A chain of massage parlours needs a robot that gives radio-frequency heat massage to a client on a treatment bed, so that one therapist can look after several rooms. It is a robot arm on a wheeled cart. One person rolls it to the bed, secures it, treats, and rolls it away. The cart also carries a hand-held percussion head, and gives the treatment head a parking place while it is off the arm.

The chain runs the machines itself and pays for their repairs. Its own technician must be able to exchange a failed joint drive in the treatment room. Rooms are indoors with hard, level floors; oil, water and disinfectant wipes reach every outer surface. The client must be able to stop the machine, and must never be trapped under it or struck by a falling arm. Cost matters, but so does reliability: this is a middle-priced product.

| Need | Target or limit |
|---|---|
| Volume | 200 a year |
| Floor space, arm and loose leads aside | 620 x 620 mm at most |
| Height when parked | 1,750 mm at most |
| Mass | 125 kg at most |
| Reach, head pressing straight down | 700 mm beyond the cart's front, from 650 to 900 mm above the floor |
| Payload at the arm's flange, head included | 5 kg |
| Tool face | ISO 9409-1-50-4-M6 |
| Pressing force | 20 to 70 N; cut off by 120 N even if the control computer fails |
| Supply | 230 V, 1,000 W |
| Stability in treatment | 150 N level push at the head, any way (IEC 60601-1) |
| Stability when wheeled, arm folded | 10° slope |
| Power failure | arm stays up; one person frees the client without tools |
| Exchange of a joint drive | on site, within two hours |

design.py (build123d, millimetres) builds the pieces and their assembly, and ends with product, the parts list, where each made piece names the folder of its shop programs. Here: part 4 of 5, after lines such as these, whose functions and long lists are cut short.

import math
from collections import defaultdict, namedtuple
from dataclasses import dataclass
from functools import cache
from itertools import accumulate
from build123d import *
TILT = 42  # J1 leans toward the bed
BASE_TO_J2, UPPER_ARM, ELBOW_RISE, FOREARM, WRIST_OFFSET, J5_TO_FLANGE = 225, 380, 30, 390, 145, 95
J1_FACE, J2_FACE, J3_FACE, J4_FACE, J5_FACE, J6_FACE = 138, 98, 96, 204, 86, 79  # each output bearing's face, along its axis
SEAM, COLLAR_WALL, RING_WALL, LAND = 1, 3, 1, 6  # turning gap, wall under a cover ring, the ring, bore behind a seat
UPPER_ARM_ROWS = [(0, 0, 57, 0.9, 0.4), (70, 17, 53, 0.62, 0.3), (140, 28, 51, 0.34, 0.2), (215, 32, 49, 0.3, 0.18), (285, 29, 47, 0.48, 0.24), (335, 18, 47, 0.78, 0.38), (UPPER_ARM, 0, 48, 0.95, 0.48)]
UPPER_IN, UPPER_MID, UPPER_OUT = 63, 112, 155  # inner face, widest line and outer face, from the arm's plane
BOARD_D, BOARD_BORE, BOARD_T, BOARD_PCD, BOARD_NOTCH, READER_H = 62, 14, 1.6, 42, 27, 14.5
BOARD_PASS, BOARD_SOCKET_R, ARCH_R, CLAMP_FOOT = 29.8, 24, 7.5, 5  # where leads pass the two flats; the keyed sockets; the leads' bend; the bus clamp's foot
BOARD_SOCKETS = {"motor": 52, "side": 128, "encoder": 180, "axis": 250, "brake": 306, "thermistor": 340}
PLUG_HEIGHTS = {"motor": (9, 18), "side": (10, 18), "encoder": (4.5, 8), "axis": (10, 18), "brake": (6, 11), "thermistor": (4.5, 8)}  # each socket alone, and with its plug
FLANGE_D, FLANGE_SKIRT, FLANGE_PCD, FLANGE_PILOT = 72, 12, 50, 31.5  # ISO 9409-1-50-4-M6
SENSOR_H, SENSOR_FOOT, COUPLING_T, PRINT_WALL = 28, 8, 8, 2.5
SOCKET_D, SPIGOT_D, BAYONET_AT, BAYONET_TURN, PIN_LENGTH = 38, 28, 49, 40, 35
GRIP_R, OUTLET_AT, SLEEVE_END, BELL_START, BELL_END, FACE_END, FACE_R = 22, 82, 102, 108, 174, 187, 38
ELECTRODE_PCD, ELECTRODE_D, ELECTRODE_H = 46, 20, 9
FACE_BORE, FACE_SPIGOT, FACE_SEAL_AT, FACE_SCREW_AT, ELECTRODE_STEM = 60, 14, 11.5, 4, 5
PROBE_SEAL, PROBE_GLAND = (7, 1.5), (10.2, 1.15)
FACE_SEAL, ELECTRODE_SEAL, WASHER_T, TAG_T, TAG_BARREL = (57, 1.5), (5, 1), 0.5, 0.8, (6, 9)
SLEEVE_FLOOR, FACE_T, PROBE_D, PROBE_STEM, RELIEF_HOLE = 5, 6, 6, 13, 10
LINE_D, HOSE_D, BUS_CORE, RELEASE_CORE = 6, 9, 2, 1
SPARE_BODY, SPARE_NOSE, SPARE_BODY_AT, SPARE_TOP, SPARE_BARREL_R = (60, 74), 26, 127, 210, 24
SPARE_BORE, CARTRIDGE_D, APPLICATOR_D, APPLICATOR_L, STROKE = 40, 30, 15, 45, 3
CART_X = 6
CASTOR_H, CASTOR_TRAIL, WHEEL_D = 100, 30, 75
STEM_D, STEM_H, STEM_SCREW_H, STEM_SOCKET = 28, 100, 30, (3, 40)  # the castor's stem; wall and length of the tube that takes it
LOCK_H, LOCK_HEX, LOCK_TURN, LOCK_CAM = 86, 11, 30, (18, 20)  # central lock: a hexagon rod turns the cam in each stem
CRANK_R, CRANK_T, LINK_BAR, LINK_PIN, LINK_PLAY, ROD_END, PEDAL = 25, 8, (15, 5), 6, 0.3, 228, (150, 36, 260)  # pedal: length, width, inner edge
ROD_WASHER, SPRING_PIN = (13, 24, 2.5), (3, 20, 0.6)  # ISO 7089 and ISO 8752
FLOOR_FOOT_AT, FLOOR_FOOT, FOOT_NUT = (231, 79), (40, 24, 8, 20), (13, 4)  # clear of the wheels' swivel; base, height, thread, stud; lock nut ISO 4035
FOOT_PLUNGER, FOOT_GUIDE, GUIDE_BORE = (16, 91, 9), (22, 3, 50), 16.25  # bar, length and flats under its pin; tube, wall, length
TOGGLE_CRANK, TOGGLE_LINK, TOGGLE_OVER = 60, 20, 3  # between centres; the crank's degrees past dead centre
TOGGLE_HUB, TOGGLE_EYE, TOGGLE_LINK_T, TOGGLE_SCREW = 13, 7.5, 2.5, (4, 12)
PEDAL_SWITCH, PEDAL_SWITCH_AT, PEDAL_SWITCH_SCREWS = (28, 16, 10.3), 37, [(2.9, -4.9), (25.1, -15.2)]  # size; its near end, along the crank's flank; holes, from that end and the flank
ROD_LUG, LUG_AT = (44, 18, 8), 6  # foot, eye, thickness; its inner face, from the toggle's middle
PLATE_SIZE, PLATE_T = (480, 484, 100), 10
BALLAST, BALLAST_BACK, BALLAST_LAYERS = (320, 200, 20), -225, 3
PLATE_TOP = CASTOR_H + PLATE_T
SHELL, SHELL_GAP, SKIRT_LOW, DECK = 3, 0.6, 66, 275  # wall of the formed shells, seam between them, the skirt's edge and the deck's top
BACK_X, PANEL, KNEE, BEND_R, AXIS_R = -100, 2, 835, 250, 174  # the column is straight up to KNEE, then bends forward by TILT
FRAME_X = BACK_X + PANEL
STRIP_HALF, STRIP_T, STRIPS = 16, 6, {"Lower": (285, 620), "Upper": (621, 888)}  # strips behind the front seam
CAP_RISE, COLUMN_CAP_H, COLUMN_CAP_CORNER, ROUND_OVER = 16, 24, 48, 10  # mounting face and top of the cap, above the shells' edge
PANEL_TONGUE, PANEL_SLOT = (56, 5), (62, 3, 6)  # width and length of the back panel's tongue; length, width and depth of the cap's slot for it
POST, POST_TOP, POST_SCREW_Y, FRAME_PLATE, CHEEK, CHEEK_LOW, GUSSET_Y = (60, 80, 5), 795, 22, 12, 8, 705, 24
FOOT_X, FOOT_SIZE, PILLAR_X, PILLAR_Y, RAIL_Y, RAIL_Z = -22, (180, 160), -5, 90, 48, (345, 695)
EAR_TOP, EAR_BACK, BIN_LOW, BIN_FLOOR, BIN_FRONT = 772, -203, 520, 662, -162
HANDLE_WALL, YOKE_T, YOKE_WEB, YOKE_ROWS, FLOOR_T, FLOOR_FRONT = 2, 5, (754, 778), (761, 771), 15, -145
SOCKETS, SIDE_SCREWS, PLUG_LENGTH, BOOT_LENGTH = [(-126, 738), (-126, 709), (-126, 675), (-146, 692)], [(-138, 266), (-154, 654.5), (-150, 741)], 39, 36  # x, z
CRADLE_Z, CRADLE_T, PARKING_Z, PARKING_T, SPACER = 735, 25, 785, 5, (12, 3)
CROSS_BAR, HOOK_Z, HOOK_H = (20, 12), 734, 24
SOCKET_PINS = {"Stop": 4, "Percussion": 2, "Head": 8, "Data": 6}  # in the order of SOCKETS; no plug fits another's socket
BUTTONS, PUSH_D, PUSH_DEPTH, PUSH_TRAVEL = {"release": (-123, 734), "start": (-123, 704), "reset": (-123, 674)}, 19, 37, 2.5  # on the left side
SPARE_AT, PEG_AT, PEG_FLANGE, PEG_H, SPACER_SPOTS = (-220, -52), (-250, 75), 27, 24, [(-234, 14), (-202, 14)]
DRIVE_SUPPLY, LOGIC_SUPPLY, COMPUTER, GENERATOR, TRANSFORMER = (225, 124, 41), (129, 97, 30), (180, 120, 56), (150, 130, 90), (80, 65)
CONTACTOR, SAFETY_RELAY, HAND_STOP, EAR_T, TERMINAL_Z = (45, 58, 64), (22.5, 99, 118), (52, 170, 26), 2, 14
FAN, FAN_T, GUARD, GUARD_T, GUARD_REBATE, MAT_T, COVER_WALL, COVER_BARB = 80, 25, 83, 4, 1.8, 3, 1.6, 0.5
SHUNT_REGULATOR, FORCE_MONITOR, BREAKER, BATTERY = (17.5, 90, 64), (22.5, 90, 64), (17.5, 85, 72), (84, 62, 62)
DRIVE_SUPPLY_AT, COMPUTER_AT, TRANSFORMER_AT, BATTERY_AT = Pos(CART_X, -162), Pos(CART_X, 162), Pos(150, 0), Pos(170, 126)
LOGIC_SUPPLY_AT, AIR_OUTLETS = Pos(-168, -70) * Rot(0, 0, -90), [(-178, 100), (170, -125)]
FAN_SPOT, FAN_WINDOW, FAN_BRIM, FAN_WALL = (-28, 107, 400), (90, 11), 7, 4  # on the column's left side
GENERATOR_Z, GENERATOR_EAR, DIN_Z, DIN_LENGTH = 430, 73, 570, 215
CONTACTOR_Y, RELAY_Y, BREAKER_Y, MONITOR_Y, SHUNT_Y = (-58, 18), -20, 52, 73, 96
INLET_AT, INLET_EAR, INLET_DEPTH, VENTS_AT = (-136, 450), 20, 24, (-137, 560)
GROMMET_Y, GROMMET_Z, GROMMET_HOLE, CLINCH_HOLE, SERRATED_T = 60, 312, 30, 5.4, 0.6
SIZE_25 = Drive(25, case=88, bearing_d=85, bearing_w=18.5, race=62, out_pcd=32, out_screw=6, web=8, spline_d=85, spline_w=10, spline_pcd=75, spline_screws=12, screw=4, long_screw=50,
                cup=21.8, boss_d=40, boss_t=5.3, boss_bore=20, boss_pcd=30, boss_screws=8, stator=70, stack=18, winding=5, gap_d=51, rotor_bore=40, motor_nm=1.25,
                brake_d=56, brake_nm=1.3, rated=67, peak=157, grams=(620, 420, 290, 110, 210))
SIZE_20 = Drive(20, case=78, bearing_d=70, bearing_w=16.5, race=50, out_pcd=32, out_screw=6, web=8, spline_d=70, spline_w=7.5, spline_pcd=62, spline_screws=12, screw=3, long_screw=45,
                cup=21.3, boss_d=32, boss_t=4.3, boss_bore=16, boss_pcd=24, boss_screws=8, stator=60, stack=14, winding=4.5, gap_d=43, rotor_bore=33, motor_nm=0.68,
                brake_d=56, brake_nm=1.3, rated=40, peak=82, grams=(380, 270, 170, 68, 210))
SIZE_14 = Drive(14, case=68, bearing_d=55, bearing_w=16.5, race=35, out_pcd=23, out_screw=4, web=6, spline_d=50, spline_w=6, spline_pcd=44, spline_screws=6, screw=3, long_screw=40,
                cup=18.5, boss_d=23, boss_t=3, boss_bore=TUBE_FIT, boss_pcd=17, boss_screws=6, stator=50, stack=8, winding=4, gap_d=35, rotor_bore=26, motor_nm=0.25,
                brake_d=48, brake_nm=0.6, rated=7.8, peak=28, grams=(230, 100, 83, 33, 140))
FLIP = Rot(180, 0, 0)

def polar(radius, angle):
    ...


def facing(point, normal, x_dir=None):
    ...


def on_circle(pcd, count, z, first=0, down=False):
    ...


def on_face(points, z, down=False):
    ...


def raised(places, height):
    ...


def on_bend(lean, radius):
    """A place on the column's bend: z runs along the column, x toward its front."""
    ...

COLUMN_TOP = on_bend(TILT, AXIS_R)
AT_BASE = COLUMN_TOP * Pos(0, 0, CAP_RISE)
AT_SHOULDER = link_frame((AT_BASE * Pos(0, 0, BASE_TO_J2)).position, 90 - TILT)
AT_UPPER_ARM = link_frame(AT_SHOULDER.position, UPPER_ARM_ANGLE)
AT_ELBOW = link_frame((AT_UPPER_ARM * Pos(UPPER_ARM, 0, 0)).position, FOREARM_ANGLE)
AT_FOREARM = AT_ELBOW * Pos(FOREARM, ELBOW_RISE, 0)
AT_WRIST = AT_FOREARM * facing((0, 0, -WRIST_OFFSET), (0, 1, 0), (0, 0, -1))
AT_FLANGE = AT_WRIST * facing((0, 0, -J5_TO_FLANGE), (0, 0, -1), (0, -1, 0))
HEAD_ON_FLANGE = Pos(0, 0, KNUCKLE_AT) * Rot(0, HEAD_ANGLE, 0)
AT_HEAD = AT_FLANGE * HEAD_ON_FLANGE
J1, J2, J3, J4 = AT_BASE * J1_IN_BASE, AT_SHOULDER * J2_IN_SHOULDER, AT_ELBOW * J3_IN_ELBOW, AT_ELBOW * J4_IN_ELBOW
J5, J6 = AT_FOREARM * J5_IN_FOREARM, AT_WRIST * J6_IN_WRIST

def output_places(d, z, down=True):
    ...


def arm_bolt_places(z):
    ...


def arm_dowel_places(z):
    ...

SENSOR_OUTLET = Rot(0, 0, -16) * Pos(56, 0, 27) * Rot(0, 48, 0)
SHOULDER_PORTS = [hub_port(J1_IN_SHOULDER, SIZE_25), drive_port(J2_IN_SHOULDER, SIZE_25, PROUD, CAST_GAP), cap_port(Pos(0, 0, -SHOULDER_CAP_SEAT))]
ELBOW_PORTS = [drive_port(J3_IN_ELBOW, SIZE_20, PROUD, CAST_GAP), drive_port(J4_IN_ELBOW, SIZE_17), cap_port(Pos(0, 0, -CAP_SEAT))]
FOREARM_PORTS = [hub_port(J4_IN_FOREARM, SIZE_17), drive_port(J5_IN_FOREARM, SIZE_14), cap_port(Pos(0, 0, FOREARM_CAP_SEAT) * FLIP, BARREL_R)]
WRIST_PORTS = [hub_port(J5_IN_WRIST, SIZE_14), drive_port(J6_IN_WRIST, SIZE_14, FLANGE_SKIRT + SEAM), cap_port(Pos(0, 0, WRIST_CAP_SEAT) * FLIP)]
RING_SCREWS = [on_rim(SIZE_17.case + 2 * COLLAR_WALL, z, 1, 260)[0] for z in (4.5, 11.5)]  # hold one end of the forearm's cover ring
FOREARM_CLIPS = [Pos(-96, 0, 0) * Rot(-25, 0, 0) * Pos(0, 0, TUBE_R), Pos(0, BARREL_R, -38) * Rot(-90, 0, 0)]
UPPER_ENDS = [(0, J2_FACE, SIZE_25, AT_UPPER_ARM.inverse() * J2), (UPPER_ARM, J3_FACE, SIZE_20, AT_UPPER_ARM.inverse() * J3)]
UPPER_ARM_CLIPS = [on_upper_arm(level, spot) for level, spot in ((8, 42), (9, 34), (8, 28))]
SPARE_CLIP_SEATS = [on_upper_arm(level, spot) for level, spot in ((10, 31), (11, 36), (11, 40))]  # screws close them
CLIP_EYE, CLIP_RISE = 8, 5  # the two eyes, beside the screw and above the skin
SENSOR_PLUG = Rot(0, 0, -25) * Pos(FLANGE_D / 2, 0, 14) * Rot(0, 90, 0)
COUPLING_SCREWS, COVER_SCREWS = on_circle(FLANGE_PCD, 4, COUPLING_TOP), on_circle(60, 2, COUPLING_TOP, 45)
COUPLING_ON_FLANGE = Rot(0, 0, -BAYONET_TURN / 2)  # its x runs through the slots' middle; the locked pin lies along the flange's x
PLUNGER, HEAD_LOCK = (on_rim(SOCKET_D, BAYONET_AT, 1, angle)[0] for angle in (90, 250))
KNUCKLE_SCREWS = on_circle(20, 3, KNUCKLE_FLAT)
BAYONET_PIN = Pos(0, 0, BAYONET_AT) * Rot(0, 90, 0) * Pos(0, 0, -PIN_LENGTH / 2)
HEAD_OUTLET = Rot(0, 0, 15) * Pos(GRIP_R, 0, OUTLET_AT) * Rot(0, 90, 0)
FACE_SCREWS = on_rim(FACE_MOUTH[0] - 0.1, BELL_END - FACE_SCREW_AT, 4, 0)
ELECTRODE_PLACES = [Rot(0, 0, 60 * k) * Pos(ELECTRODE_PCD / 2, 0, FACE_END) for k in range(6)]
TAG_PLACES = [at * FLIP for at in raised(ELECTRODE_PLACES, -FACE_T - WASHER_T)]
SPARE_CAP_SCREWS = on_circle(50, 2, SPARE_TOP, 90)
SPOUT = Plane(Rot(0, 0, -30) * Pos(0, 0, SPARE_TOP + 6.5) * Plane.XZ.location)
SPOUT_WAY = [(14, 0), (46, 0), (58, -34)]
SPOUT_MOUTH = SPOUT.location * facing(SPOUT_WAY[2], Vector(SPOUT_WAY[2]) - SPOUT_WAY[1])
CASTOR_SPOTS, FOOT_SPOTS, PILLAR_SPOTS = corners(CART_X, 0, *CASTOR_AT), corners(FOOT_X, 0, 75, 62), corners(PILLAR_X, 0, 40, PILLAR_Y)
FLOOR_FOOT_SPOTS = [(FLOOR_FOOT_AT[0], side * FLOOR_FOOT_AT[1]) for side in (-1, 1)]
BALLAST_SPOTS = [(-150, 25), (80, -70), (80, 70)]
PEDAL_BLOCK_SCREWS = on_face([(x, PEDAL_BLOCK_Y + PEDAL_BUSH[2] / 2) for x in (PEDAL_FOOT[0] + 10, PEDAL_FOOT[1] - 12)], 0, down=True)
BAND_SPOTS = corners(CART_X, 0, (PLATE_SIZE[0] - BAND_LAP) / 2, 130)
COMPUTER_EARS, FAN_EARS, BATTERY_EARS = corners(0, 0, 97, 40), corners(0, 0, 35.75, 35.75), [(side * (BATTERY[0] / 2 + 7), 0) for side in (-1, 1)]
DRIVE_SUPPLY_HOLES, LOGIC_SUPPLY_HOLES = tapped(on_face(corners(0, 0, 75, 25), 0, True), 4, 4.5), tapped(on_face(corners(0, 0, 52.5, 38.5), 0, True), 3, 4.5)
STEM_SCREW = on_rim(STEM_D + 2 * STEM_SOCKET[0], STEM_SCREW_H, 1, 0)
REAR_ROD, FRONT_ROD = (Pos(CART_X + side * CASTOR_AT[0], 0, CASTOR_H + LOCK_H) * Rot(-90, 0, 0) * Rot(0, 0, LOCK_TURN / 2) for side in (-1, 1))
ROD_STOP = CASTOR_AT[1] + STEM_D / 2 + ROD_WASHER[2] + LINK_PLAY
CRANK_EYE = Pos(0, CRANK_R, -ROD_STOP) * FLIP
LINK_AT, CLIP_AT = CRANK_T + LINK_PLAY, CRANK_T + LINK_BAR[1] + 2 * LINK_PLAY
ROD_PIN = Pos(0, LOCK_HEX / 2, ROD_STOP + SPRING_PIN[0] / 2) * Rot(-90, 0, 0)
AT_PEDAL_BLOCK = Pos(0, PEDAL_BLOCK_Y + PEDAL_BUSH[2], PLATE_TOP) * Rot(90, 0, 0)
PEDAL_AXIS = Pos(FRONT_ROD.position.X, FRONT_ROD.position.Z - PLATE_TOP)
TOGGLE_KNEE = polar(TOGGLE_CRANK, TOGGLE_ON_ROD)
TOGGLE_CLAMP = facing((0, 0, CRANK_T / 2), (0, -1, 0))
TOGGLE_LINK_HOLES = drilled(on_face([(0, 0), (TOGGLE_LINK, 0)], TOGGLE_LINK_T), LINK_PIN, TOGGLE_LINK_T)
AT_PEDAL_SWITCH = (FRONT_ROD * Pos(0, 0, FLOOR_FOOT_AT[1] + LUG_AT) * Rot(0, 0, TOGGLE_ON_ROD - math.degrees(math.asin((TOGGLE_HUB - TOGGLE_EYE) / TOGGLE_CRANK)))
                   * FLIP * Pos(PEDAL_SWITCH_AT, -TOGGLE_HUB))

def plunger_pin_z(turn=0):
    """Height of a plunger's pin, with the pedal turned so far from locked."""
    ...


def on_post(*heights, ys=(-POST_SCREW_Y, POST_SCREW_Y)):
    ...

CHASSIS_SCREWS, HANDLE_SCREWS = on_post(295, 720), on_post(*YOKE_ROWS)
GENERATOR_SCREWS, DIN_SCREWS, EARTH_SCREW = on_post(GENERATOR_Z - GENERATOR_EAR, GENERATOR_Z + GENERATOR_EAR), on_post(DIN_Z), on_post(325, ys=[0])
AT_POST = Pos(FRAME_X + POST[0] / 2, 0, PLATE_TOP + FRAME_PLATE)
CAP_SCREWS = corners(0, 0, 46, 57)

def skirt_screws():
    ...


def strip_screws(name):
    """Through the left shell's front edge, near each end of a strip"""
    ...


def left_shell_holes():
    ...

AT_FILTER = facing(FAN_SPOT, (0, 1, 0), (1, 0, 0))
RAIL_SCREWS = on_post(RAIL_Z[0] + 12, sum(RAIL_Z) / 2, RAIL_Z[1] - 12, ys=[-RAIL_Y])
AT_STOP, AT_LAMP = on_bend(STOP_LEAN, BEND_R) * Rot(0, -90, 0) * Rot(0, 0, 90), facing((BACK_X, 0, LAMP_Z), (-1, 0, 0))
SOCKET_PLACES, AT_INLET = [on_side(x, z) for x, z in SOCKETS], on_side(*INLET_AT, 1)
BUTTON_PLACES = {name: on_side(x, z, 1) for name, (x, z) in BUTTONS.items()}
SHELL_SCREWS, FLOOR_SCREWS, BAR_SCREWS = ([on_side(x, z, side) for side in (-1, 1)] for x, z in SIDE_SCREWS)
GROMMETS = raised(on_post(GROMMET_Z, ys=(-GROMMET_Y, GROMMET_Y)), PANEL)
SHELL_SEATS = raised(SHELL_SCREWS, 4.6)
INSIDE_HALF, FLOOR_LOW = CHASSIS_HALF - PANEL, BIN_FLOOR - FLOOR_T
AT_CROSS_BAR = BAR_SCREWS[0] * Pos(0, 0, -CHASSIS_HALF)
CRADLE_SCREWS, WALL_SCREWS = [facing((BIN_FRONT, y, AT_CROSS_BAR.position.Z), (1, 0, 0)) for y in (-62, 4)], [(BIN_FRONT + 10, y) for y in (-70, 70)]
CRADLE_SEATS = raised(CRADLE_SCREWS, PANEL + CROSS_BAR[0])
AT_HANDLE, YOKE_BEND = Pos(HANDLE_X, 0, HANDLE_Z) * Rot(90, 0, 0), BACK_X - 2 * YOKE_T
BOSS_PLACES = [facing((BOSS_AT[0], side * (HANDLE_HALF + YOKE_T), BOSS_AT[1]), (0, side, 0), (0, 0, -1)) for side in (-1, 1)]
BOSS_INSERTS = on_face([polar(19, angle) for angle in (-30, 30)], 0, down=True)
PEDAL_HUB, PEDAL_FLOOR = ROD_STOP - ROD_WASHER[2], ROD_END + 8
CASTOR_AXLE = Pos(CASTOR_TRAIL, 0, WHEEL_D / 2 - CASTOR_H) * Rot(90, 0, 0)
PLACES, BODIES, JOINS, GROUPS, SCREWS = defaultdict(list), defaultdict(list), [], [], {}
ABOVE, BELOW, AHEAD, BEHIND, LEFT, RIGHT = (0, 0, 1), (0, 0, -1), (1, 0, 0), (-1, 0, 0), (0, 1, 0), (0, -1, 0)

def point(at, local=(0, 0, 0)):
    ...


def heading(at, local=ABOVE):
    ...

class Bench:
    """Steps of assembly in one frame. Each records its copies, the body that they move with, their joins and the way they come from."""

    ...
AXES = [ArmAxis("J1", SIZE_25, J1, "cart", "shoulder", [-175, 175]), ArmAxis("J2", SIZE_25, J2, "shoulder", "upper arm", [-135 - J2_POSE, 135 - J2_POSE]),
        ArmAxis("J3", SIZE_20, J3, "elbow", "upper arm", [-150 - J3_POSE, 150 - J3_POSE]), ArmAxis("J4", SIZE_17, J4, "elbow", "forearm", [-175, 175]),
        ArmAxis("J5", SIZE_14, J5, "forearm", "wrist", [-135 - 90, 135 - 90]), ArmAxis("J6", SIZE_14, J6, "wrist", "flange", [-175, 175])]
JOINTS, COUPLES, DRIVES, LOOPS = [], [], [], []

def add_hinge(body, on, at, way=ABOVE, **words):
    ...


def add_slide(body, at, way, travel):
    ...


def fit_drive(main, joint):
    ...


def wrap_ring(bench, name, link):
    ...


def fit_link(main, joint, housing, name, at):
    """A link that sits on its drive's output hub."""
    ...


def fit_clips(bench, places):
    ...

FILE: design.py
def build_arm(main, frame_plate):
    j1, j2, j3, j4, j5, j6 = AXES
    foot = main.moved(AT_BASE)
    foot.each("Dowel 6x16", [at * FLIP for at in arm_dowel_places(-9)], press=frame_plate)
    base = foot.put("Arm base", travel=40)
    foot.screws(8, 25, arm_bolt_places(-FRAME_PLATE))
    foot.each("Strain relief", [SENSOR_OUTLET], press=base)
    fit_drive(main, j1)
    shoulder = fit_link(main, j1, base, "Shoulder", AT_SHOULDER)
    fit_drive(main, j2)
    upper = main.moved(AT_UPPER_ARM, "upper arm")
    link = upper.put("Upper arm", travel=50)
    corner = Bench(AT_ELBOW, "elbow")
    elbow = corner.put("Elbow")
    fit_drive(corner, j3)
    fit_drive(corner, j4)
    for joint, plug, (x, *_) in zip((j2, j3), ("Badge plug", "Arm plug"), UPPER_ENDS):
        if joint is j3:
            upper.fit("elbow", corner, BELOW, 50)
        main.moved(joint.at, "upper arm").screws(joint.drive.out_screw, 2 * joint.drive.web, output_places(joint.drive, -joint.drive.web), reach=60)
        upper.put(plug, Pos(x, 0, UPPER_OUT - 2), travel=20, snap=link)
    fit_clips(upper, UPPER_ARM_CLIPS)
    upper.screws(3, 8, SPARE_CLIP_SEATS, "ISO7380")
    forearm = fit_link(main, j4, elbow, "Forearm", AT_FOREARM)
    main.moved(J4, "elbow").screws(2.5, 5, raised(RING_SCREWS, RING_WALL + 0.1), "ISO7380")
    fit_clips(main.moved(AT_FOREARM, "forearm"), FOREARM_CLIPS)
    fit_drive(main, j5)
    wrist = fit_link(main, j5, forearm, "Wrist", AT_WRIST)
    fit_drive(main, j6)
    wrap_ring(main.moved(J6, "wrist"), "Wrist ring", wrist)
    for cap, housing, at, body, ports in (("Joint cap", shoulder, AT_SHOULDER, "shoulder", SHOULDER_PORTS), ("Joint cap", elbow, AT_ELBOW, "elbow", ELBOW_PORTS),
                                          ("Forearm cap", forearm, AT_FOREARM, "forearm", FOREARM_PORTS), ("Joint cap", wrist, AT_WRIST, "wrist", WRIST_PORTS)):
        main.moved(at, body).each(cap, [ports[-1].at * FLIP], snap=housing)


def build_tool(main):
    end, tool = main.moved(J6, "flange"), main.moved(AT_FLANGE, "flange")
    end.put("Tool flange", way=BELOW, travel=30)
    end.screws(SIZE_14.out_screw, 2 * SIZE_14.web, output_places(SIZE_14, -SIZE_14.web))
    sensor = tool.aside()
    sensor.put("Dowel 6x12", Pos(FLANGE_PCD / 2, 0, -6), BELOW, glue=sensor.put("Force sensor"))
    tool.fit("sensor", sensor, travel=20)
    tool.screws(6, 16, on_circle(FLANGE_PCD, 4, SENSOR_FOOT, 45))
    tool.put("Coupling", COUPLING_ON_FLANGE, travel=20)
    tool.screws(6, 16, COUPLING_SCREWS)
    plunger = tool.each("Ball plunger", raised([PLUNGER], (SPIGOT_D - SOCKET_D) / 2))
    tool.put("Sensor cover", travel=80)
    tool.screws(3, 10, raised(COVER_SCREWS, 4), reach=30)
    head = Bench(AT_HEAD, "flange")
    knuckle = head.put("Knuckle", HEAD_ON_FLANGE.inverse(), snap=plunger)
    head.moved(AT_FLANGE).each("Bayonet pin", [BAYONET_PIN], 60, press=knuckle)
    sleeve = head.put("Head sleeve", travel=40)
    head.screws(4, 16, raised(KNUCKLE_SCREWS, SLEEVE_FLOOR), reach=80)
    head.each("Strain relief", raised([HEAD_OUTLET], -1), press=sleeve)
    head.put("Head ring", travel=20)
    head.put("Head bell", travel=30)  # tightened to 10 N m against the sleeve, with two strap wrenches; the line is threaded only now
    front = head.aside()
    front.put("Head face")
    front.put("Face seal", Pos(0, 0, BELL_END - FACE_SEAL_AT), BELOW, 20)
    front.put("Probe seal", Pos(0, 0, FACE_END - PROBE_GLAND[1] / 2), travel=20)
    front.put("Skin probe", Pos(0, 0, FACE_END))
    front.each("Nut M6", [Pos(0, 0, FACE_END - FACE_T) * FLIP])
    front.each("Electrode seal", raised(ELECTRODE_PLACES, -ELECTRODE_SEAL[1] / 2))
    front.each("Electrode", ELECTRODE_PLACES)
    front.each("Washer M3", raised(TAG_PLACES, -WASHER_T))
    front.each("Electrode tag", TAG_PLACES)
    front.screws(3, 6, raised(TAG_PLACES, TAG_T))
    head.fit("head face", front, travel=30)
    head.each("Dog screw M3x5", FACE_SCREWS)
    tool.fit("head", head, travel=40, turn={"at": point(AT_FLANGE), "axis": heading(AT_FLANGE), "angle": -BAYONET_TURN})
    tool.screws(5, 12, [HEAD_LOCK], reach=30)


def build_floor_feet(main):
    """Each toggle is pinned on the bench and lowered into its guide, before the pedal's rod is pushed through."""
    travel = [round(plunger_pin_z(turn) - plunger_pin_z(), 2) for turn in (TOGGLE_OVER, LOCK_TURN)]
    for k, (x, y) in enumerate(FLOOR_FOOT_SPOTS, 1):
        foot, toggle, on_rod = f"floor foot {k}", f"toggle {k}", FRONT_ROD * Pos(0, 0, y)
        main.put("Rod bush", on_rod * (FLIP if y < 0 else Pos()) * Pos(0, 0, LUG_AT - LINK_PLAY), LEFT if y < 0 else RIGHT, 12, "pedal")
        knee, eye = (on_rod * Pos(*TOGGLE_KNEE)).position, Vector(x, y, plunger_pin_z())
        links = Bench(facing(knee, RIGHT, eye - knee) * Pos(0, 0, -CLIP_AT / 2), toggle)
        joints = [hole.at * Pos(0, 0, -TOGGLE_LINK_T) for hole in TOGGLE_LINK_HOLES]
        links.put("Toggle link")
        pins = [links.put("Link pin", at, BELOW, 20) for at in joints]
        links.moved(on_rod, "pedal").put("Toggle crank", Pos(0, 0, -CRANK_T / 2), BELOW, 20)
        links.moved(Pos(eye), foot).put("Foot plunger", way=RIGHT, travel=25)
        links.put("Toggle link", Pos(0, 0, CLIP_AT - TOGGLE_LINK_T), travel=20)
        for at, pin in zip(joints, pins):
            links.moved(links.at * at * Rot(0, 0, 90)).put("E-clip", Pos(0, 0, CLIP_AT), AHEAD, 15, snap=pin)
        main.fit(toggle, links, travel=180)
        leg = Bench(Pos(x, y, 0), foot)
        leg.put("Levelling foot")
        leg.put("Thin nut M8", Pos(0, 0, eye.Z - FOOT_PLUNGER[1] - FOOT_NUT[1]), travel=25)
        main.fit(foot, leg, BELOW, 25)  # with the pedal on its locking stop: turned down finger-tight on a level floor, then held by its nut
        JOINTS.append({"name": foot, "type": "slide", "on": "cart", "moves": foot, "at": [x, y, CASTOR_H - FOOT_GUIDE[2] / 2], "axis": list(ABOVE), "range": travel})
        add_hinge(toggle, "pedal", on_rod * Pos(*TOGGLE_KNEE))
        LOOPS.append({"between": [toggle, foot], "at": point(Pos(eye)), "axis": heading(on_rod)})


def build_castors(main):
    """Four castors and the rods, link and pedal that lock them, all without power."""
    rods, detents, pins = {"lock rod": REAR_ROD, "pedal": FRONT_ROD}, {}, {}
    for k, (x, y) in enumerate(CASTOR_SPOTS, 1):
        at, fork, wheel, lock = on_castor(x, y), f"castor {k}", f"wheel {k}", "pedal" if x > 0 else "lock rod"
        detents[lock] = [main.copy("Castor head", at), main.copy("Castor cam", rods[lock] * Pos(0, 0, y), lock)]
        main.bring([*detents[lock], main.copy("Castor fork", at, fork), main.copy("Castor wheel", at * CASTOR_AXLE, wheel)], BELOW, STEM_H + 10)
        main.moved(at).screws(6, 12, STEM_SCREW)
        add_hinge(fork, "cart", at)
        add_hinge(wheel, fork, at * CASTOR_AXLE)
    bearing = Bench(AT_PEDAL_BLOCK)
    bearing.put("Pedal bush", PEDAL_AXIS, travel=30, press=bearing.put("Pedal block"))
    main.fit("pedal bearing", bearing)
    main.moved(Pos(0, 0, CASTOR_H)).screws(8, 25, PEDAL_BLOCK_SCREWS)  # tightened over a mandrel through the bush and the castor's cam
    for lock, at in rods.items():
        shaft = Bench(at, lock)
        bar = shaft.put("Pedal rod" if lock == "pedal" else "Lock rod")
        shaft.put("Lock crank", Pos(0, 0, -ROD_STOP - CRANK_T), BELOW, 20, weld=bar)
        pins[lock] = shaft.put("Link pin", CRANK_EYE, travel=20)
        shaft.put("Washer M12", Pos(0, 0, -ROD_STOP), travel=2 * ROD_END)
        main.moved(at).fit(lock, shaft, BELOW, 2 * ROD_END + 20)
        add_hinge(lock, "cart", at, BELOW, range=[0, LOCK_TURN], holds_by=detents[lock])
    tail = main.moved(REAR_ROD, "lock rod")
    tail.put("Washer M12", Pos(0, 0, ROD_STOP - ROD_WASHER[2]), travel=50)
    tail.each("Spring pin", raised([ROD_PIN * FLIP], (LOCK_HEX + SPRING_PIN[1]) / 2), press="Lock rod-1")
    rear, front = (at * CRANK_EYE * Pos(0, 0, LINK_AT + LINK_BAR[1] / 2) for at in rods.values())
    main.put("Lock link", facing(rear.position, AHEAD, ABOVE), (0, -1, 0), 40, "lock link")
    add_hinge("lock link", "pedal", front)
    LOOPS.append({"between": ["lock link", "lock rod"], "at": point(rear), "axis": heading(rear)})
    for lock, at in rods.items():
        main.moved(at * CRANK_EYE, lock).put("E-clip", Pos(0, 0, CLIP_AT), AHEAD, 15, snap=pins[lock])


def on_castor(x, y):
    return Pos(x, y, CASTOR_H) * Rot(0, 0, 180)


def build_chassis(main):
    """Base plate with castors, floor feet, ballast and the heavy electrical units."""
    deck, stack = main.moved(Pos(0, 0, PLATE_TOP)), PLATE_T + BALLAST_LAYERS * BALLAST[2]
    base = deck.put("Base plate", Pos(0, 0, -PLATE_T))
    main.each("Stem socket", [on_castor(*spot) for spot in CASTOR_SPOTS], weld=base)
    for side, (x, y) in zip((-1, 1), FLOOR_FOOT_SPOTS):
        deck.put("Rod lug", Pos(FRONT_ROD.position.X, y + side * LUG_AT) * Rot(90, 90 + side * 90, 0), weld=base)
        deck.put("Foot guide", Pos(x, y, -PLATE_T), BELOW, 60, weld=base)
    switch = main.moved(AT_PEDAL_SWITCH)  # before the transformer, which hides its screws
    switch.put("Pedal switch", travel=30)
    switch.screws(3, 16, on_face(PEDAL_SWITCH_SCREWS, PEDAL_SWITCH[2]))
    deck.put("Band", Pos(0, 0, -PLATE_TOP))
    deck.screws(4, 12, on_face(BAND_SPOTS, SHELL), "ISO7380")
    for name, at, holes in (("Drive supply", DRIVE_SUPPLY_AT, DRIVE_SUPPLY_HOLES), ("Logic supply", LOGIC_SUPPLY_AT, LOGIC_SUPPLY_HOLES)):
        deck.put(name, at)
        deck.screws(holes[0].tap, 14, raised([at * hole.at for hole in holes], PLATE_T))
    for layer in range(BALLAST_LAYERS):
        deck.put("Ballast", Pos(0, 0, -PLATE_T - (layer + 1) * BALLAST[2]), BELOW, 80)
    deck.screws(10, stack, on_face(BALLAST_SPOTS, -stack, down=True))
    for name, at, ears, grip, d, length in (("Computer", COMPUTER_AT, COMPUTER_EARS, EAR_T, 4, 12), ("Transformer", TRANSFORMER_AT, [(0, 0)], TRANSFORMER[1] - 10, 8, 65)):
        deck.put(name, at)
        deck.screws(d, length, [at * ear for ear in on_face(ears, grip)])
    deck.put("Release battery", BATTERY_AT)
    deck.screws(4, 12, [BATTERY_AT * ear for ear in on_face(BATTERY_EARS, EAR_T)], "ISO7380")
    build_floor_feet(main)
    build_castors(main)
    clamps = [Pos(0, 0, y - CRANK_T / 2) * TOGGLE_CLAMP for _, y in FLOOR_FOOT_SPOTS]
    main.moved(FRONT_ROD, "pedal").screws(*TOGGLE_SCREW, raised(clamps, LOCK_HEX / 2 + TOGGLE_SCREW[1]))


def build_frame(main):
    """MIG fillet welds, 4 mm, in a jig that sets the arm plate's tilt."""
    jig, top = Bench(), PLATE_TOP + FRAME_PLATE
    foot = jig.put("Frame foot", Pos(0, 0, PLATE_TOP))
    post = jig.put("Post", AT_POST, weld=foot)
    cheeks = []
    for side in (-1, 1):
        jig.put("Gusset", Pos(FRAME_X + POST[0], side * GUSSET_Y + CHEEK / 2, top) * Rot(90, 0, 0), AHEAD, weld=[foot, post])
        cheeks.append(jig.put("Cheek", Pos(0, side * (POST[1] + CHEEK) / 2 + CHEEK / 2, 0) * Rot(90, 0, 0), (0, side, 0), weld=post))
    frame_plate = jig.put("Arm plate", AT_BASE * Pos(0, 0, -FRAME_PLATE), heading(AT_BASE), weld=cheeks)
    main.fit("frame", jig)
    main.screws(8, 20, on_face(FOOT_SPOTS, top), reach=130)
    return frame_plate


def fit_fan(bench, shell):
    bench.put("Fan frame", way=(0, -1, 0), travel=40, glue=shell)
    seat, back = bench.moved(AT_FILTER), -FAN_WALL - FAN_T
    seat.put("Fan", Pos(0, 0, back), BELOW, 40)
    guard = seat.put("Fan guard", travel=20)
    seat.screws(4, 40, on_face(FAN_EARS, GUARD_T), "ISO10642")
    seat.each("Nut M4", on_face(FAN_EARS, back, down=True), 15)
    seat.put("Filter mat", Pos(0, 0, GUARD_T), travel=20)
    seat.put("Filter cover", travel=20, snap=guard)

def build_column(main):
    chassis, panel = Bench(), Bench()
    sheet = chassis.put("Holder chassis")
    chassis.each("Grommet", GROMMETS, 15, snap=sheet)
    chassis.bring([chassis.copy(f"{name} socket", at) for name, at in zip(SOCKET_PINS, raised(SOCKET_PLACES, -PANEL))], LEFT, 20)
    chassis.each("Socket nut", SOCKET_PLACES)
    for name, at in BUTTON_PLACES.items():
        chassis.bring([chassis.copy("Push body", at), chassis.copy("Push button", at, f"{name} button")], LEFT, 45)
        chassis.moved(at).put("Push nut", way=BELOW, travel=40)
        add_slide(f"{name} button", at, BELOW, PUSH_TRAVEL)
    inlet = chassis.each("Mains inlet", [AT_INLET])
    ears = [AT_INLET * Pos(side * INLET_EAR, 0, 0) for side in (-1, 1)]
    chassis.screws(3, 8, raised(ears, 3), "ISO10642")
    chassis.each("Nut M3", [at * FLIP for at in raised(ears, -PANEL)])
    chassis.moved(AT_INLET).put("Inlet boot", way=BELOW, travel=30, press=inlet)
    chassis.each("Clinch nut M4", [at * FLIP for at in raised(SHELL_SCREWS, -PANEL)], press=sheet)
    main.fit("holder chassis", chassis, BEHIND)
    main.screws(5, 10, raised(CHASSIS_SCREWS, PANEL), "ISO7380")
    for name, side in (("Right", 1), ("Left", -1)):
        half, inserts = Bench(), [Pos(0, (1 - side) * RAIL_Y, 0) * at for at in RAIL_SCREWS]
        shell = half.put(f"{name} shell")
        half.each("Insert M4", inserts, press=half.put(f"{name} rail", way=(0, side, 0), glue=shell))
        for strip in STRIPS if name == "Right" else ():
            lap = Bench()
            piece = lap.put(f"{strip} strip", glue=shell)
            lap.each("Insert M3", raised(strip_screws(strip), -SHELL - 0.1), press=piece)
            half.fit(f"{strip.lower()} strip", lap, LEFT)
        if name == "Left":
            fit_fan(half, shell)
        main.fit(f"{name.lower()} shell", half, (0, -side, 0))
        main.screws(4, 8, raised(inserts, PANEL), "ISO7380")
    main.screws(3, 8, raised([hole.at for hole in left_shell_holes()], 0.15), "ISO7380")  # the formed wall is this much over size
    panel.put("Back panel")
    button = panel.moved(AT_STOP)
    button.bring([button.copy("Stop body"), button.copy("Stop head", body="stop button")], ABOVE, 30)
    button.put("Stop nut", Pos(0, 0, -PANEL - 0.43), BELOW, 30)  # its rim bears on the panel's hollow side
    button.put("Stop contacts", way=BELOW, travel=20)
    add_slide("stop button", AT_STOP, BELOW, 5)
    panel.each("Status lamp", [AT_LAMP], 60)
    panel.moved(AT_LAMP).put("Lamp nut", Pos(0, 0, -PANEL), BELOW, 50)
    swing = {"at": point(on_bend(TILT, BEND_R)), "axis": list(LEFT), "angle": 5}
    main.fit("back panel", panel, BEHIND, turn=swing, path=[heading(COLUMN_TOP, (0, 0, -PANEL_SLOT[2])), [-150, 0, 0]])  # hooked into the cap, then swung shut
    handle = Bench()
    handle.put("Handle bar", AT_HANDLE, BEHIND, weld=handle.put("Handle yoke"))
    for name, at in zip(("right boss", "left boss"), BOSS_PLACES):
        boss = Bench(at)
        boss.each("Insert M4", BOSS_INSERTS, press=boss.put("Handle boss"))
        handle.moved(at).fit(name, boss, travel=30)
        handle.moved(at).screws(4, 12, raised(BOSS_INSERTS, YOKE_T), "ISO7380")
    main.fit("handle", handle, BEHIND)
    main.screws(5, 12, raised(HANDLE_SCREWS, PANEL + YOKE_T), "ISO7380")


AT_GENERATOR, AT_DIN = raised(on_post(GENERATOR_Z, DIN_Z, ys=[0]), PANEL)
AT_SPARE, AT_HAND_STOP = Pos(*SPARE_AT, PARKING_Z + PARKING_T - SPARE_BODY_AT), Pos(490, 290, 0)
AT_LINE_SLEEVE, AT_FERRULE = facing((180, -140, 1000), (-0.2, 0.2, 1)), facing((-117, -222, 679), (0.55, -0.8, 0.15))


def build_holder(main):
    main.each("Earth tag", raised(EARTH_SCREW, PANEL))  # on a spot that is masked from the powder coat
    main.each("Serrated washer", raised(EARTH_SCREW, PANEL + 1))
    main.screws(5, 10, raised(EARTH_SCREW, PANEL + SERRATED_T + 1), "ISO7380")
    main.each("Therapy generator", [AT_GENERATOR], 90)
    main.screws(5, 10, raised(GENERATOR_SCREWS, PANEL + EAR_T), "ISO7380")
    row = main.moved(AT_DIN)
    rail = row.put("DIN rail")
    main.screws(5, 10, raised(DIN_SCREWS, PANEL + 1), "ISO7380")
    for name, ys in (("Safety relay", [RELAY_Y]), ("Contactor", CONTACTOR_Y), ("Bus breaker", [BREAKER_Y]), ("Force monitor", [MONITOR_Y]), ("Shunt regulator", [SHUNT_Y])):
        row.each(name, [Pos(-y, 0) for y in ys], 130, snap=rail)
    bay, hood = Bench(), Bench()
    bay.put("Bay seal", glue=bay.put("Bay wall"))
    bay.put("Cradle", Pos(0, 0, CRADLE_Z), BEHIND)
    bay.put("Cross bar", AT_CROSS_BAR, AHEAD)
    bay.screws(5, 35, CRADLE_SEATS, reach=40)
    bay.each("Spacer", on_face(SPACER_SPOTS, CRADLE_Z + CRADLE_T))
    bay.put("Parking plate", Pos(0, 0, PARKING_Z))
    bay.screws(5, 45, on_face(SPACER_SPOTS, PARKING_Z + PARKING_T))
    bay.put("Parking cup", Pos(*PEG_AT, PARKING_Z + PARKING_T))
    bay.screws(4, 14, on_face([PEG_AT], PARKING_Z, down=True))
    shell = hood.put("Holder shell")
    hood.put("Holder foot", way=BELOW, glue=shell)
    floor = hood.put("Bay floor", way=AHEAD, glue=shell)
    hood.put("Holder panel", way=BEHIND, glue=floor)
    hood.bring([hood.copy("Ear hook", Pos(0, 0, HOOK_Z) * side, glue=shell) for side in (Pos(), FLIP)], ABOVE, 60)
    hood.each("Insert M4", raised(FLOOR_SCREWS, -PANEL), press=floor)
    hood.fit("cradles", bay)
    hood.screws(4, 25, on_face(WALL_SCREWS, FLOOR_LOW, down=True), "ISO7380")
    hood.each("Nut M4", on_face(WALL_SCREWS, BIN_FLOOR + PANEL), 15)
    main.each("Shell spacer", SHELL_SCREWS, glue="Holder chassis-1")
    main.fit("holder", hood, BEHIND, 170)
    main.screws(4, 8, FLOOR_SCREWS + BAR_SCREWS, "ISO7380")
    main.screws(4, 12, SHELL_SEATS, "ISO7380")
    spare = Bench(AT_SPARE)
    body = spare.put("Spare body", rests="Parking plate-1")
    spare.put("Spare barrel", way=BELOW, glue=body)
    spare.put("Spare nose", way=BELOW)
    spare.bring([spare.copy("Percussion cartridge"), spare.copy("Applicator", body="applicator")], ABOVE, SPARE_TOP + 10)
    add_slide("applicator", AT_SPARE, ABOVE, STROKE)
    spare.each("Cord grip", [SPOUT_MOUTH], press=spare.put("Spare cap"))
    spare.screws(3, 10, raised(SPARE_CAP_SCREWS, 4))
    main.fit("spare head", spare)
    *plugs, cap = raised(SOCKET_PLACES, 1 - PANEL)
    for name, boot, at in zip(SOCKET_PINS, ("Grip boot", "Plug boot", "Grip boot"), plugs):
        main.each(boot, raised([at], PLUG_LENGTH), press=main.each(f"{name} plug", [at]))
    main.each("Socket cap", [cap])
    main.each("Line sleeve", [AT_LINE_SLEEVE])
    main.each("Line ferrule", [AT_FERRULE], 15)
    switch = main.moved(AT_HAND_STOP)
    switch.bring([switch.copy("Hand stop"), switch.copy("Hand stop button", Pos(0, -35, HAND_STOP[2])), switch.copy("Hand stop clip", Pos(-6, 35, HAND_STOP[2]))], ABOVE, 50)


def build_robot():
    main = Bench()
    build_chassis(main)
    frame_plate = build_frame(main)
    main.each("Pillar", on_face(PILLAR_SPOTS, PLATE_TOP))
    cover = Bench()
    deck = cover.put("Deck")
    cover.put("Deck seal", glue=deck)
    cover.each("Well nut", raised(skirt_screws(), -SHELL), press=deck)
    main.fit("deck", cover, travel=960)
    main.screws(5, 12, on_face(PILLAR_SPOTS, DECK), "ISO7380")
    main.put("Skirt", travel=960)
    main.screws(4, 16, skirt_screws(), "ISO7380")
    pedal = main.moved(FRONT_ROD, "pedal")
    pedal.put("Lock pedal", travel=80)
    pedal.screws(6, 20, [Pos(0, 0, PEDAL_FLOOR)], reach=70)
    collar, top = Bench(COLUMN_TOP), main.moved(COLUMN_TOP)
    collar.each("Insert M3", on_face(CAP_SCREWS, CAP_RISE, down=True), press=collar.put("Column cap"))
    top.fit("column cap", collar, travel=40)
    top.screws(3, 16, on_face(CAP_SCREWS, CAP_RISE - FRAME_PLATE, down=True))
    build_arm(main, frame_plate)
    build_column(main)
    build_holder(main)
    build_tool(main)
    return GROUPS + main.steps


def placed(name, piece):
    return [at * piece for at in PLACES[name]]


# ======== Cables
def cable(d, finish, *runs):
    return {"d": d, "finish": f"{finish} rubber", "through": [station for run in runs for station in run]}


def station(body, at, local=(0, 0, 0), way=ABOVE):
    return [[body, point(at, local), heading(at, Vector(way).normalized())]]


def bent(body, at, points, radius):
    """Stations along straight runs with bends of one radius."""
    points = [Vector(p) for p in points]
    ways = [(b - a).normalized() for a, b in zip(points, points[1:])]
    spots = [(points[0], ways[0])]
    for corner, before, after in zip(points[1:], ways, ways[1:]):
        leg = radius * math.tan(math.radians(before.get_angle(after)) / 2)
        spots += [(corner - before * leg, before), (corner + after * leg, after)]
    spots.append((points[-1], ways[-1]))
    return [s for k, (p, way) in enumerate(spots) if k == 0 or (p - spots[k - 1][0]).dot(way) > 0.3 for s in station(body, at, p, way)]


def hanging(*runs):
    """A free line: stations as they are, and (body, point) pairs that take their direction from their neighbours."""
    rows = [row for run in runs for row in run]
    for k, row in enumerate(rows):
        if len(row) == 2:
            before, here, after = (Vector(rows[i][1]) for i in (k - 1, k, k + 1))
            rows[k] = station(row[0], Pos(), here, (here - before).normalized() + (after - here).normalized())[0]
    return rows


def loose(body, *points):
    return [(body, p) for p in points]


def backward(run):
    return [[body, p, [0.0 - v for v in way]] for body, p, way in run[::-1]]


def arch(d, socket, x, y):
    """From a socket on the driver board, straight up through its plug, then across and down at x, y; the plugs' bodies are left out"""
    start, (root, top) = polar(BOARD_SOCKET_R, BOARD_SOCKETS[socket]), (d.board + BOARD_T + height for height in PLUG_HEIGHTS[socket])
    r = min(ARCH_R, math.dist(start, (x, y)) / 2)
    return [(*start, root), (*start, top + r), (x, y, top + r), (x, y, top)], r


def past_board(joint, socket, x, y):
    return bent(joint.housing, joint.at, *arch(joint.drive, socket, x, y)) + station(joint.housing, joint.at, (x, y, joint.drive.board - 1), BELOW)


def through_axis(joint):
    """From the board through the cable tube, where the bus twists with the joint."""
    return past_board(joint, "axis", 0, 0) + station(joint.output, joint.at, (0, 0, -joint.drive.web), BELOW)


def from_neck(joint, level):
    """In along the link's neck and up past the board's flat."""
    r = joint.drive.board - 1 - level
    return station(joint.housing, joint.at, (-BOARD_PASS - r, 0, level), AHEAD) + backward(past_board(joint, "side", -BOARD_PASS, 0))


def cores(d, finish, run, shifts):
    """Single wires that lie side by side along one way."""
    return [cable(d, finish, [[body, point(Pos(p), shift), way] for body, p, way in run]) for shift in shifts]


def strands(d, radius, finishes, run, first=0):
    """Single wires laid round one way, a third of a turn apart."""
    ways, sides = [Vector(way) for *_, way in run], []
    side = next(ways[0].cross(way).normalized() for way in ways if ways[0].cross(way).length > 0.1)
    for before, way in zip([ways[0], *ways], ways):
        side = side - (before + way) * (side.dot(way) / (1 + before.dot(way)))
        sides.append(side)
    return [cable(d, finish, [[body, point(facing(p, way, side), polar(radius, first + 120 * k)), way] for (body, p, way), side in zip(run, sides)]) for k, finish in enumerate(finishes)]


def drive_leads(joint):
    d, body, at = joint.drive, joint.housing, joint.at
    stator = station(body, at, (d.lead_r, 0, d.back + 2), BELOW) + station(body, at, (d.lead_r, 0, d.plate - 1), BELOW)
    motor, thermistor = (past_board(joint, socket, BOARD_PASS, 0) + stator for socket in ("motor", "thermistor"))
    brake = past_board(joint, "brake", BOARD_NOTCH + 1.5, -4) + station(body, at, (d.brake_d / 2 - 2.5, -5, d.reader), BELOW)
    return [*strands(1.5, 0.9, ["orange"] * 3, motor), *strands(0.6, 1.4, ["white"] * 2, thermistor, 60), *cores(1.2, "red", brake, [heading(at, (0, side * 0.6)) for side in (-1, 1)]),
            cable(1.5, "blue", past_board(joint, "encoder", -BOARD_NOTCH - 1.5, 8), station(body, at, (-17.3, 8, d.reader + 5.2), AHEAD))]


def arm_bus():
    j1, j2, j3, j4, j5, j6 = AXES
    level = UPPER_MID + 10
    link = hanging(station("upper arm", AT_UPPER_ARM, (16, 0, level), AHEAD), loose("upper arm", *(point(AT_UPPER_ARM, (x, bow, level)) for x, bow, *_ in UPPER_ARM_ROWS[1:-2])),
                   station("upper arm", AT_UPPER_ARM, (UPPER_ARM - 18, 0, level), AHEAD))
    across = station("elbow", J3, (-BOARD_PASS - 13, 0, SIZE_20.board - 14), BEHIND) + backward(past_board(j4, "side", 0, 0)[:2])
    legs = (through_axis(j1) + from_neck(j2, J2_FACE), through_axis(j2) + link + backward(through_axis(j3)), past_board(j3, "side", -BOARD_PASS, 0) + across,
            through_axis(j4) + from_neck(j5, J5_FACE), through_axis(j5) + from_neck(j6, J6_FACE))
    return [core for leg in legs for core in strands(BUS_CORE, BUS_CORE / math.sqrt(3), ("red", "black", "violet"), leg) + strands(RELEASE_CORE, 1.7, ["brown"], leg, 60)]


def wire(d, finish, *points):
    return cable(d, finish, bent("cart", Pos(), points, 3.2 * d))


def twin(d, finish, shift, *points):
    return cores(d, finish, bent("cart", Pos(), points, 4 * d), [Vector(shift) * side * d / 2 for side in (-1, 1)])


def lane(side, angle, holder_x, z, off=7):
    """From the holder through a grommet, and then along the post to z"""
    dy, dz = polar(off, angle)
    y, riser = side * (GROMMET_Y - 1) + dy, FRAME_X + 26 + dz * (1 if z < GROMMET_Z else -1)
    return (holder_x, y, GROMMET_Z + dz), (riser, y, GROMMET_Z + dz), (riser, y, z)


def cart_wiring():
    """Terminals and corners of the looms"""
    low, strip, port = PLATE_TOP + 45, PLATE_TOP + TERMINAL_Z, PLATE_TOP + 30
    drive_x, logic_y, pc_x, pc_y = CART_X - DRIVE_SUPPLY[0] / 2, LOGIC_SUPPLY_AT.position.Y + LOGIC_SUPPLY[0] / 2, CART_X - COMPUTER[0] / 2, COMPUTER_AT.position.Y - COMPUTER[1] / 2
    under, over = (GENERATOR_Z + side * GENERATOR[1] / 2 for side in (-1, 1))
    line, load, relay_low, relay_top, breaker_low, breaker_top = (DIN_Z + side * size[1] / 2 for size in (CONTACTOR, SAFETY_RELAY, BREAKER) for side in (-1, 1))
    monitor_low, monitor_top = (DIN_Z + side * FORCE_MONITOR[1] / 2 for side in (-1, 1))
    battery_x = BATTERY_AT.position.X - BATTERY[0] / 2
    tap = lambda angle, z, gap=0: point(TRANSFORMER_AT, (*polar(TRANSFORMER[0] + gap, angle), z))
    behind = lambda k, depth=0: point(SOCKET_PLACES[k], (0, 0, -PANEL - 12 - depth))
    button = lambda name, x=0, depth=0: point(BUTTON_PLACES[name], (x, 0, -PUSH_DEPTH - depth))
    board = lambda x, gap=0: point(J1 * Pos(x, 0, gap), arch(SIZE_25, "side", 0, 0)[0][0])
    to_computer = lambda angle, x: (*lane(1, angle, x, port), (lane(1, angle, x, port)[-1][0], pc_y, port))
    return [
        # mains
        wire(4.5, "black", point(AT_INLET, (0, -8, -INLET_DEPTH)), (-136, 79, 442), (-136, 79, 360), *lane(1, 0, -136, low), tap(135, low, 25), tap(135, low)),
        wire(3, "#9acd32", point(AT_INLET, (8, -18, -INLET_DEPTH)), (-144, 79, 432), (-144, 79, 342), (-105, 40, 342), (-103, 32, 325), (-103, 20, 325)),
        wire(4.5, "black", (-125, 40, under), (-125, 40, 345), *lane(1, 140, -125, low + 4), tap(148, low + 4, 25), tap(148, low + 4)),
        wire(4.5, "black", tap(235, low + 4), tap(235, low + 4, 30), (drive_x - 22, -190, low + 4), (drive_x - 22, -190, strip), (drive_x, -190, strip)),
        wire(4.5, "black", tap(215, low), tap(215, low, 20), (-150, -50, low), (-200, logic_y + 20, low), (-200, logic_y + 20, strip), (-200, logic_y, strip)),
        # 48 V: supply, both contactors, breaker, shunt regulator, arm
        wire(4.5, "red", (-138, -70, line), (-138, -70, 520), (-178, -86, 515), (-178, -86, 355), *lane(-1, 200, -178, low + 25), (drive_x - 22, -165, low + 25), (drive_x - 22, -165, strip), (drive_x, -165, strip)),
        wire(4.5, "red", (-112, -70, load), (-112, -70, 637), (-112, 30, 637), (-112, 30, load)),
        wire(4.5, "red", (-125, 22, line), (-125, 22, 510), (-125, BREAKER_Y, 510), (-125, BREAKER_Y, breaker_low)),
        *twin(1.8, "red", AHEAD, (-146, SHUNT_Y, DIN_Z + SHUNT_REGULATOR[1] / 2), (-146, SHUNT_Y, 624), (-146, BREAKER_Y, 624), (-146, BREAKER_Y, breaker_top)),
        wire(4.5, "black", (-134, BREAKER_Y, breaker_top), (-134, BREAKER_Y, 634), (-205, BREAKER_Y, 634), (-205, BREAKER_Y, 510), (-205, -50, 370), *lane(-1, 120, -205, 400),
             (-24, -55, 480), (-22, -18, 600), (-22, -18, 850), board(0, 53), board(0)),
        # 0 V: the link between both supplies
        wire(2, "black", (drive_x, -145, strip), (drive_x - 22, -145, strip), (drive_x - 22, -145, low - 8), (-182, -110, low - 8), (-182, logic_y + 20, low - 8), (-182, logic_y + 20, strip), (-182, logic_y, strip)),
        # CAN to arm and generator, and on to the force sensor's terminals; the tablet's socket
        wire(3, "violet", (20, pc_y, port), (20, 55, port), (10, 45, 290), (-12, -10, 560), (-18, -14, 850), board(3.6, 53), board(3.6)),
        wire(3, "violet", (-140, MONITOR_Y - 5, monitor_low), (-140, MONITOR_Y - 5, over)),
        wire(3, "violet", (-145, 30, under), (-150, 30, 335), *lane(1, 250, -150, low + 35), (pc_x - 25, 150, low + 25), (pc_x - 25, 150, port), (pc_x, 150, port)),
        wire(3, "violet", behind(3), behind(3, 14), (-134, -91, 670), (-134, -91, 630), (-160, -91, 590), (-160, -91, 355), *lane(-1, 250, -160, low + 55), (-114, -52, low + 50), (-114, 118, port), (pc_x, 118, port)),
        # 24 V: computer, fan, safety relay, force monitor, battery
        wire(3, "red", (-132, logic_y, strip), (-128, 135, port), (pc_x, 135, port)),
        *twin(1.5, "red", AHEAD, (-165, logic_y, strip), (-165, 20, strip), (-165, 30, 190), (-115, 45, 215), (-50, 45, 250), (-50, 56, 315), (-50, 84, 335), (-50, 84, FAN_SPOT[2] - FAN / 2)),
        wire(3, "red", (-158, RELAY_Y + 5, relay_top), (-158, RELAY_Y + 5, 641), (-158, MONITOR_Y + 5, 641), (-138, MONITOR_Y + 5, 641), (-138, MONITOR_Y + 5, monitor_top)),
        wire(3, "red", (-182, -27, relay_low), (-182, -27, 508), (-211, -35, 506), (-211, -35, 440), *lane(-1, 300, -211, low + 40), (-122, -58, low + 38), (-148, logic_y + 20, low + 25), (-148, logic_y + 20, strip), (-148, logic_y, strip)),
        wire(3, "red", (-156, logic_y, strip), (-156, 30, strip), (-115, 72, strip + 10), (104, 72, strip + 10), (104, 130, strip + 10), (battery_x, 130, strip + 10)),
        # release: battery, button, the safety relay's break contact, and the bus's own core for it
        wire(3, "red", button("release", 4.75), button("release", 4.75, 16), (-128, 66, 641), (-170, 66, 635), (-170, 66, 530), (-170, 84, 505), (-170, 84, 355), *lane(1, 0, -170, port + 6, 0),
             (-50, 76, port + 6), (108, 76, port + 6), (108, 108, port + 6), (battery_x, 108, port + 6)),
        wire(3, "brown", button("release", -4.75), button("release", -4.75, 106), (BUTTONS["release"][0] + 4.75, RELAY_Y - 4, relay_top)),
        wire(3, "brown", (-153, -27, relay_low), (-153, -27, 502), (-197, -43, 502), (-197, -43, 350), (-190, -42, 314), *lane(-1, 350, -172, 350),
             (-28, -44, 410), (-29, -16, 520), (-28, -22, 850), board(-3.8, 58), board(-3.8)),
        # stop circuit: force monitor, stop button, hand stop, reset, watchdog, pedal's switch, coils, the generator's enable
        *twin(2, "yellow", AHEAD, (-106, MONITOR_Y, monitor_top), (-106, MONITOR_Y, 630), (-106, RELAY_Y, 630), (-106, RELAY_Y, relay_top)),
        *twin(2, "yellow", LEFT, (-174, -14, relay_low), (-174, -14, 508), (-198, -14, 508), (-198, -14, 400), *lane(-1, 40, -198, 390), (-30, -48, 470), (-31, -28, 600), (-31, -28, 820),
              point(AT_STOP, (0, 0, -68)), point(AT_STOP, (0, 0, -47))),
        wire(3, "yellow", behind(0), behind(0, 85), (SOCKETS[0][0], RELAY_Y, relay_top)),
        *twin(1.5, "yellow", AHEAD, button("reset"), button("reset", 0, 94), (BUTTONS["reset"][0], -12, relay_top)),
        wire(3, "yellow", (-164, RELAY_Y, relay_low), (-164, RELAY_Y, 501), (-198, 15, 501), (-198, 15, 400), *to_computer(195, -198)),
        wire(2, "yellow", point(AT_PEDAL_SWITCH, (0, -10, 2.5)), point(AT_PEDAL_SWITCH, (-12, -10, 2.5)), (92, 82.5, 152), (60, 82.5, port), (60, pc_y, port)),
        *[wire(2, "yellow", *((-140, RELAY_Y + side * dy, z) for dy, z in ((7, relay_top), (7, 635), (25, 635), (25, load)))) for side in (-1, 1)],
        wire(2, "yellow", (-140, RELAY_Y, relay_low), (-140, RELAY_Y, over)),
        # start button, lamp, and the generator's two outputs
        *twin(1.5, "blue", AHEAD, button("start"), button("start", 0, 12), (-135, 70, 636), (-175, 70, 630), (-175, 70, 530), (-175, 88, 505), (-175, 88, 355), *to_computer(305, -175)),
        *twin(1.5, "blue", (1, 0.5, 0), (-10, pc_y, port), (-10, 50, port), (-15, 45, 300), (-30, 25, 600), (-30, 20, 780), point(AT_LAMP, (0, 0, -65)), point(AT_LAMP, (0, 0, -42))),
        *[wire(3, "grey", behind(k), behind(k, depth), (SOCKETS[k][0], depth - 105, z), (SOCKETS[k][0], -GENERATOR[0] / 2, z)) for k, depth, z in ((1, 18, 480), (2, 11, 460))],
    ]


def outside_lines():
    def eye(body, at, side, way=AHEAD):
        return station(body, at, (0, side * CLIP_EYE, CLIP_RISE), way)

    def plug(k):
        return [s for out in (0, BOOT_LENGTH) for s in station("cart", SOCKET_PLACES[k], (0, 0, 1 - PANEL + PLUG_LENGTH + out))]

    low, mid, top = (AT_UPPER_ARM * at for at in UPPER_ARM_CLIPS)
    tube, barrel = (AT_FOREARM * at for at in FOREARM_CLIPS)
    inlet, outlet, spout = AT_HEAD * HEAD_OUTLET, AT_BASE * SENSOR_OUTLET, AT_SPARE * SPOUT.location
    head = hanging(plug(2), *(station("cart", AT_FERRULE, (0, 0, z)) for z in (-6, 6)),
                   loose("cart", (-45, -255, 675), (70, -250, 710), (155, -205, 780), (180, -165, 890)), *(station("cart", AT_LINE_SLEEVE, (0, 0, z)) for z in (-16, 16)),
                   eye("upper arm", low, 1), loose("upper arm", (12, -128, 1207)),
                   eye("upper arm", mid, 1), eye("upper arm", top, 1), loose("upper arm", (-85, -125, 1483), (-30, -125, 1496)), loose("elbow", (75, -100, 1485), (180, -65, 1472)),
                   eye("forearm", tube, -1), loose("forearm", (287, -22, 1522)), eye("forearm", barrel, -1), loose("wrist", (475, 75, 1480), (585, 95, 1390)),
                   loose("flange", (550, 105, 1315), (480, 118, 1283)), station("flange", inlet, (0, 0, 12), BELOW), station("flange", inlet, (0, 0, -10), BELOW))
    inside = bent("cart", Pos(), [(-112, 80, DIN_Z - FORCE_MONITOR[1] / 2), (-112, 80, 358), *lane(1, 70, -124, 400), (-20, 55, 480), (-14, 14, 580), (-14, 10, 860), point(AT_BASE, (22, -4, -14)),
                                  point(outlet, (0, 0, -33)), point(outlet, (0, 0, 12))], 20)
    sensor = hanging(inside, loose("cart", (165, -45, 890), (230, -85, 865), (260, -110, 920), (200, -115, 1020)), eye("upper arm", low, -1),
                     loose("upper arm", (5, -104, 1212), (-52, -102, 1290)), eye("upper arm", top, -1), loose("upper arm", (-85, -108, 1486), (-25, -108, 1507)), loose("elbow", (135, -70, 1510)),
                     eye("forearm", tube, 1), loose("forearm", (290, -62, 1465), (325, -60, 1412)), loose("wrist", (485, 20, 1350), (532, 110, 1340)), loose("flange", (470, 180, 1378)),
                     station("flange", AT_FLANGE * SENSOR_PLUG, (0, 0, 20), BELOW), station("flange", AT_FLANGE * SENSOR_PLUG, (0, 0, 2.5), BELOW))
    stop = hanging(plug(0), loose("cart", (-108, -245, 705), (-90, -255, 540), (-105, -275, 315), (-70, -320, 125), (20, -310, 12), (150, -272, 4), (290, -250, 4), (390, -185, 4), (450, -30, 4), (485, 135, 8)),
                   station("cart", AT_HAND_STOP, (0, -HAND_STOP[1] / 2, 12), (0, 1, 0)))
    spare = hanging(plug(1), loose("cart", (-90, -235, 660), (-30, -200, 505), (0, -190, 400), (110, -200, 270), (205, -215, 275), (275, -215, 170), (225, -275, 90), (130, -290, 80), (5, -280, 185),
                                   (-70, -250, 325), (-125, -165, 545), (-156, -152, 675), (-156, -151, 790), (-153, -134, 823), (-158, -108, 826)), backward(bent("cart", spout, [(0, -6.5), (0, 0), *SPOUT_WAY[1:]], 16)[-3:]),
                    station("cart", spout, SPOUT_WAY[0], BEHIND), station("cart", spout, (0, -6.5), (-1, -1)))
    hose = sensor[-7:-3]  # a corrugated sleeve guards the loop that swings round the wrist
    return [cable(LINE_D, "#4a4440", head), cable(LINE_D, "#9a9694", sensor), cable(HOSE_D, "#b4b0b0", hose), cable(LINE_D, "black", stop), cable(5, "#6a6664", spare)]


def head_leads():
    """One lead to each electrode's tag and two to the probe; a turn of slack in the bell lets the face stand off for wiring"""
    reach, height = TAG_BARREL
    ends = [(60 * k, ELECTRODE_PCD / 2 - reach, TAG_PLACES[k].position.Z - height) for k in range(6)] + [(angle, 1, FACE_END - PROBE_STEM) for angle in (30, 210)]
    leads = []
    for angle, r, z in ends:
        turn = [point(AT_HEAD, (*polar(radius, angle + 90 * k), level)) for k, (radius, level) in enumerate(((11, 138), (15, 145), (15, 152)), 1)]
        leads.append(cable(1.5, "white", hanging(station("flange", AT_HEAD * HEAD_OUTLET, (0, 0, -10), BELOW), *(station("flange", AT_HEAD, (*polar(3.5, angle), level)) for level in (SLEEVE_END - 4, 122)),
                                                 loose("flange", *turn), station("flange", AT_HEAD, (*polar(r, angle), z)))))
    return leads


def cables():
    return cart_wiring() + arm_bus() + [lead for joint in AXES for lead in drive_leads(joint)] + outside_lines() + head_leads()


# ======== Pieces
def made(material, finish, *names, **words):
    return {name: {"folder": name.lower().replace(" ", "_"), "material": material, "finish": finish, **words} for name in names}


def bought(text, material, finish, grams, threads=(), **words):
    return {"bought": text, "material": material, "finish": finish, "grams": round(grams, 1), **({"threads": list(threads)} if threads else {}), **words}


def thread(male, d, pitch, low, high):
    return {"male": male, "d": d, "pitch": pitch, "from": [0, 0, low], "to": [0, 0, high]}
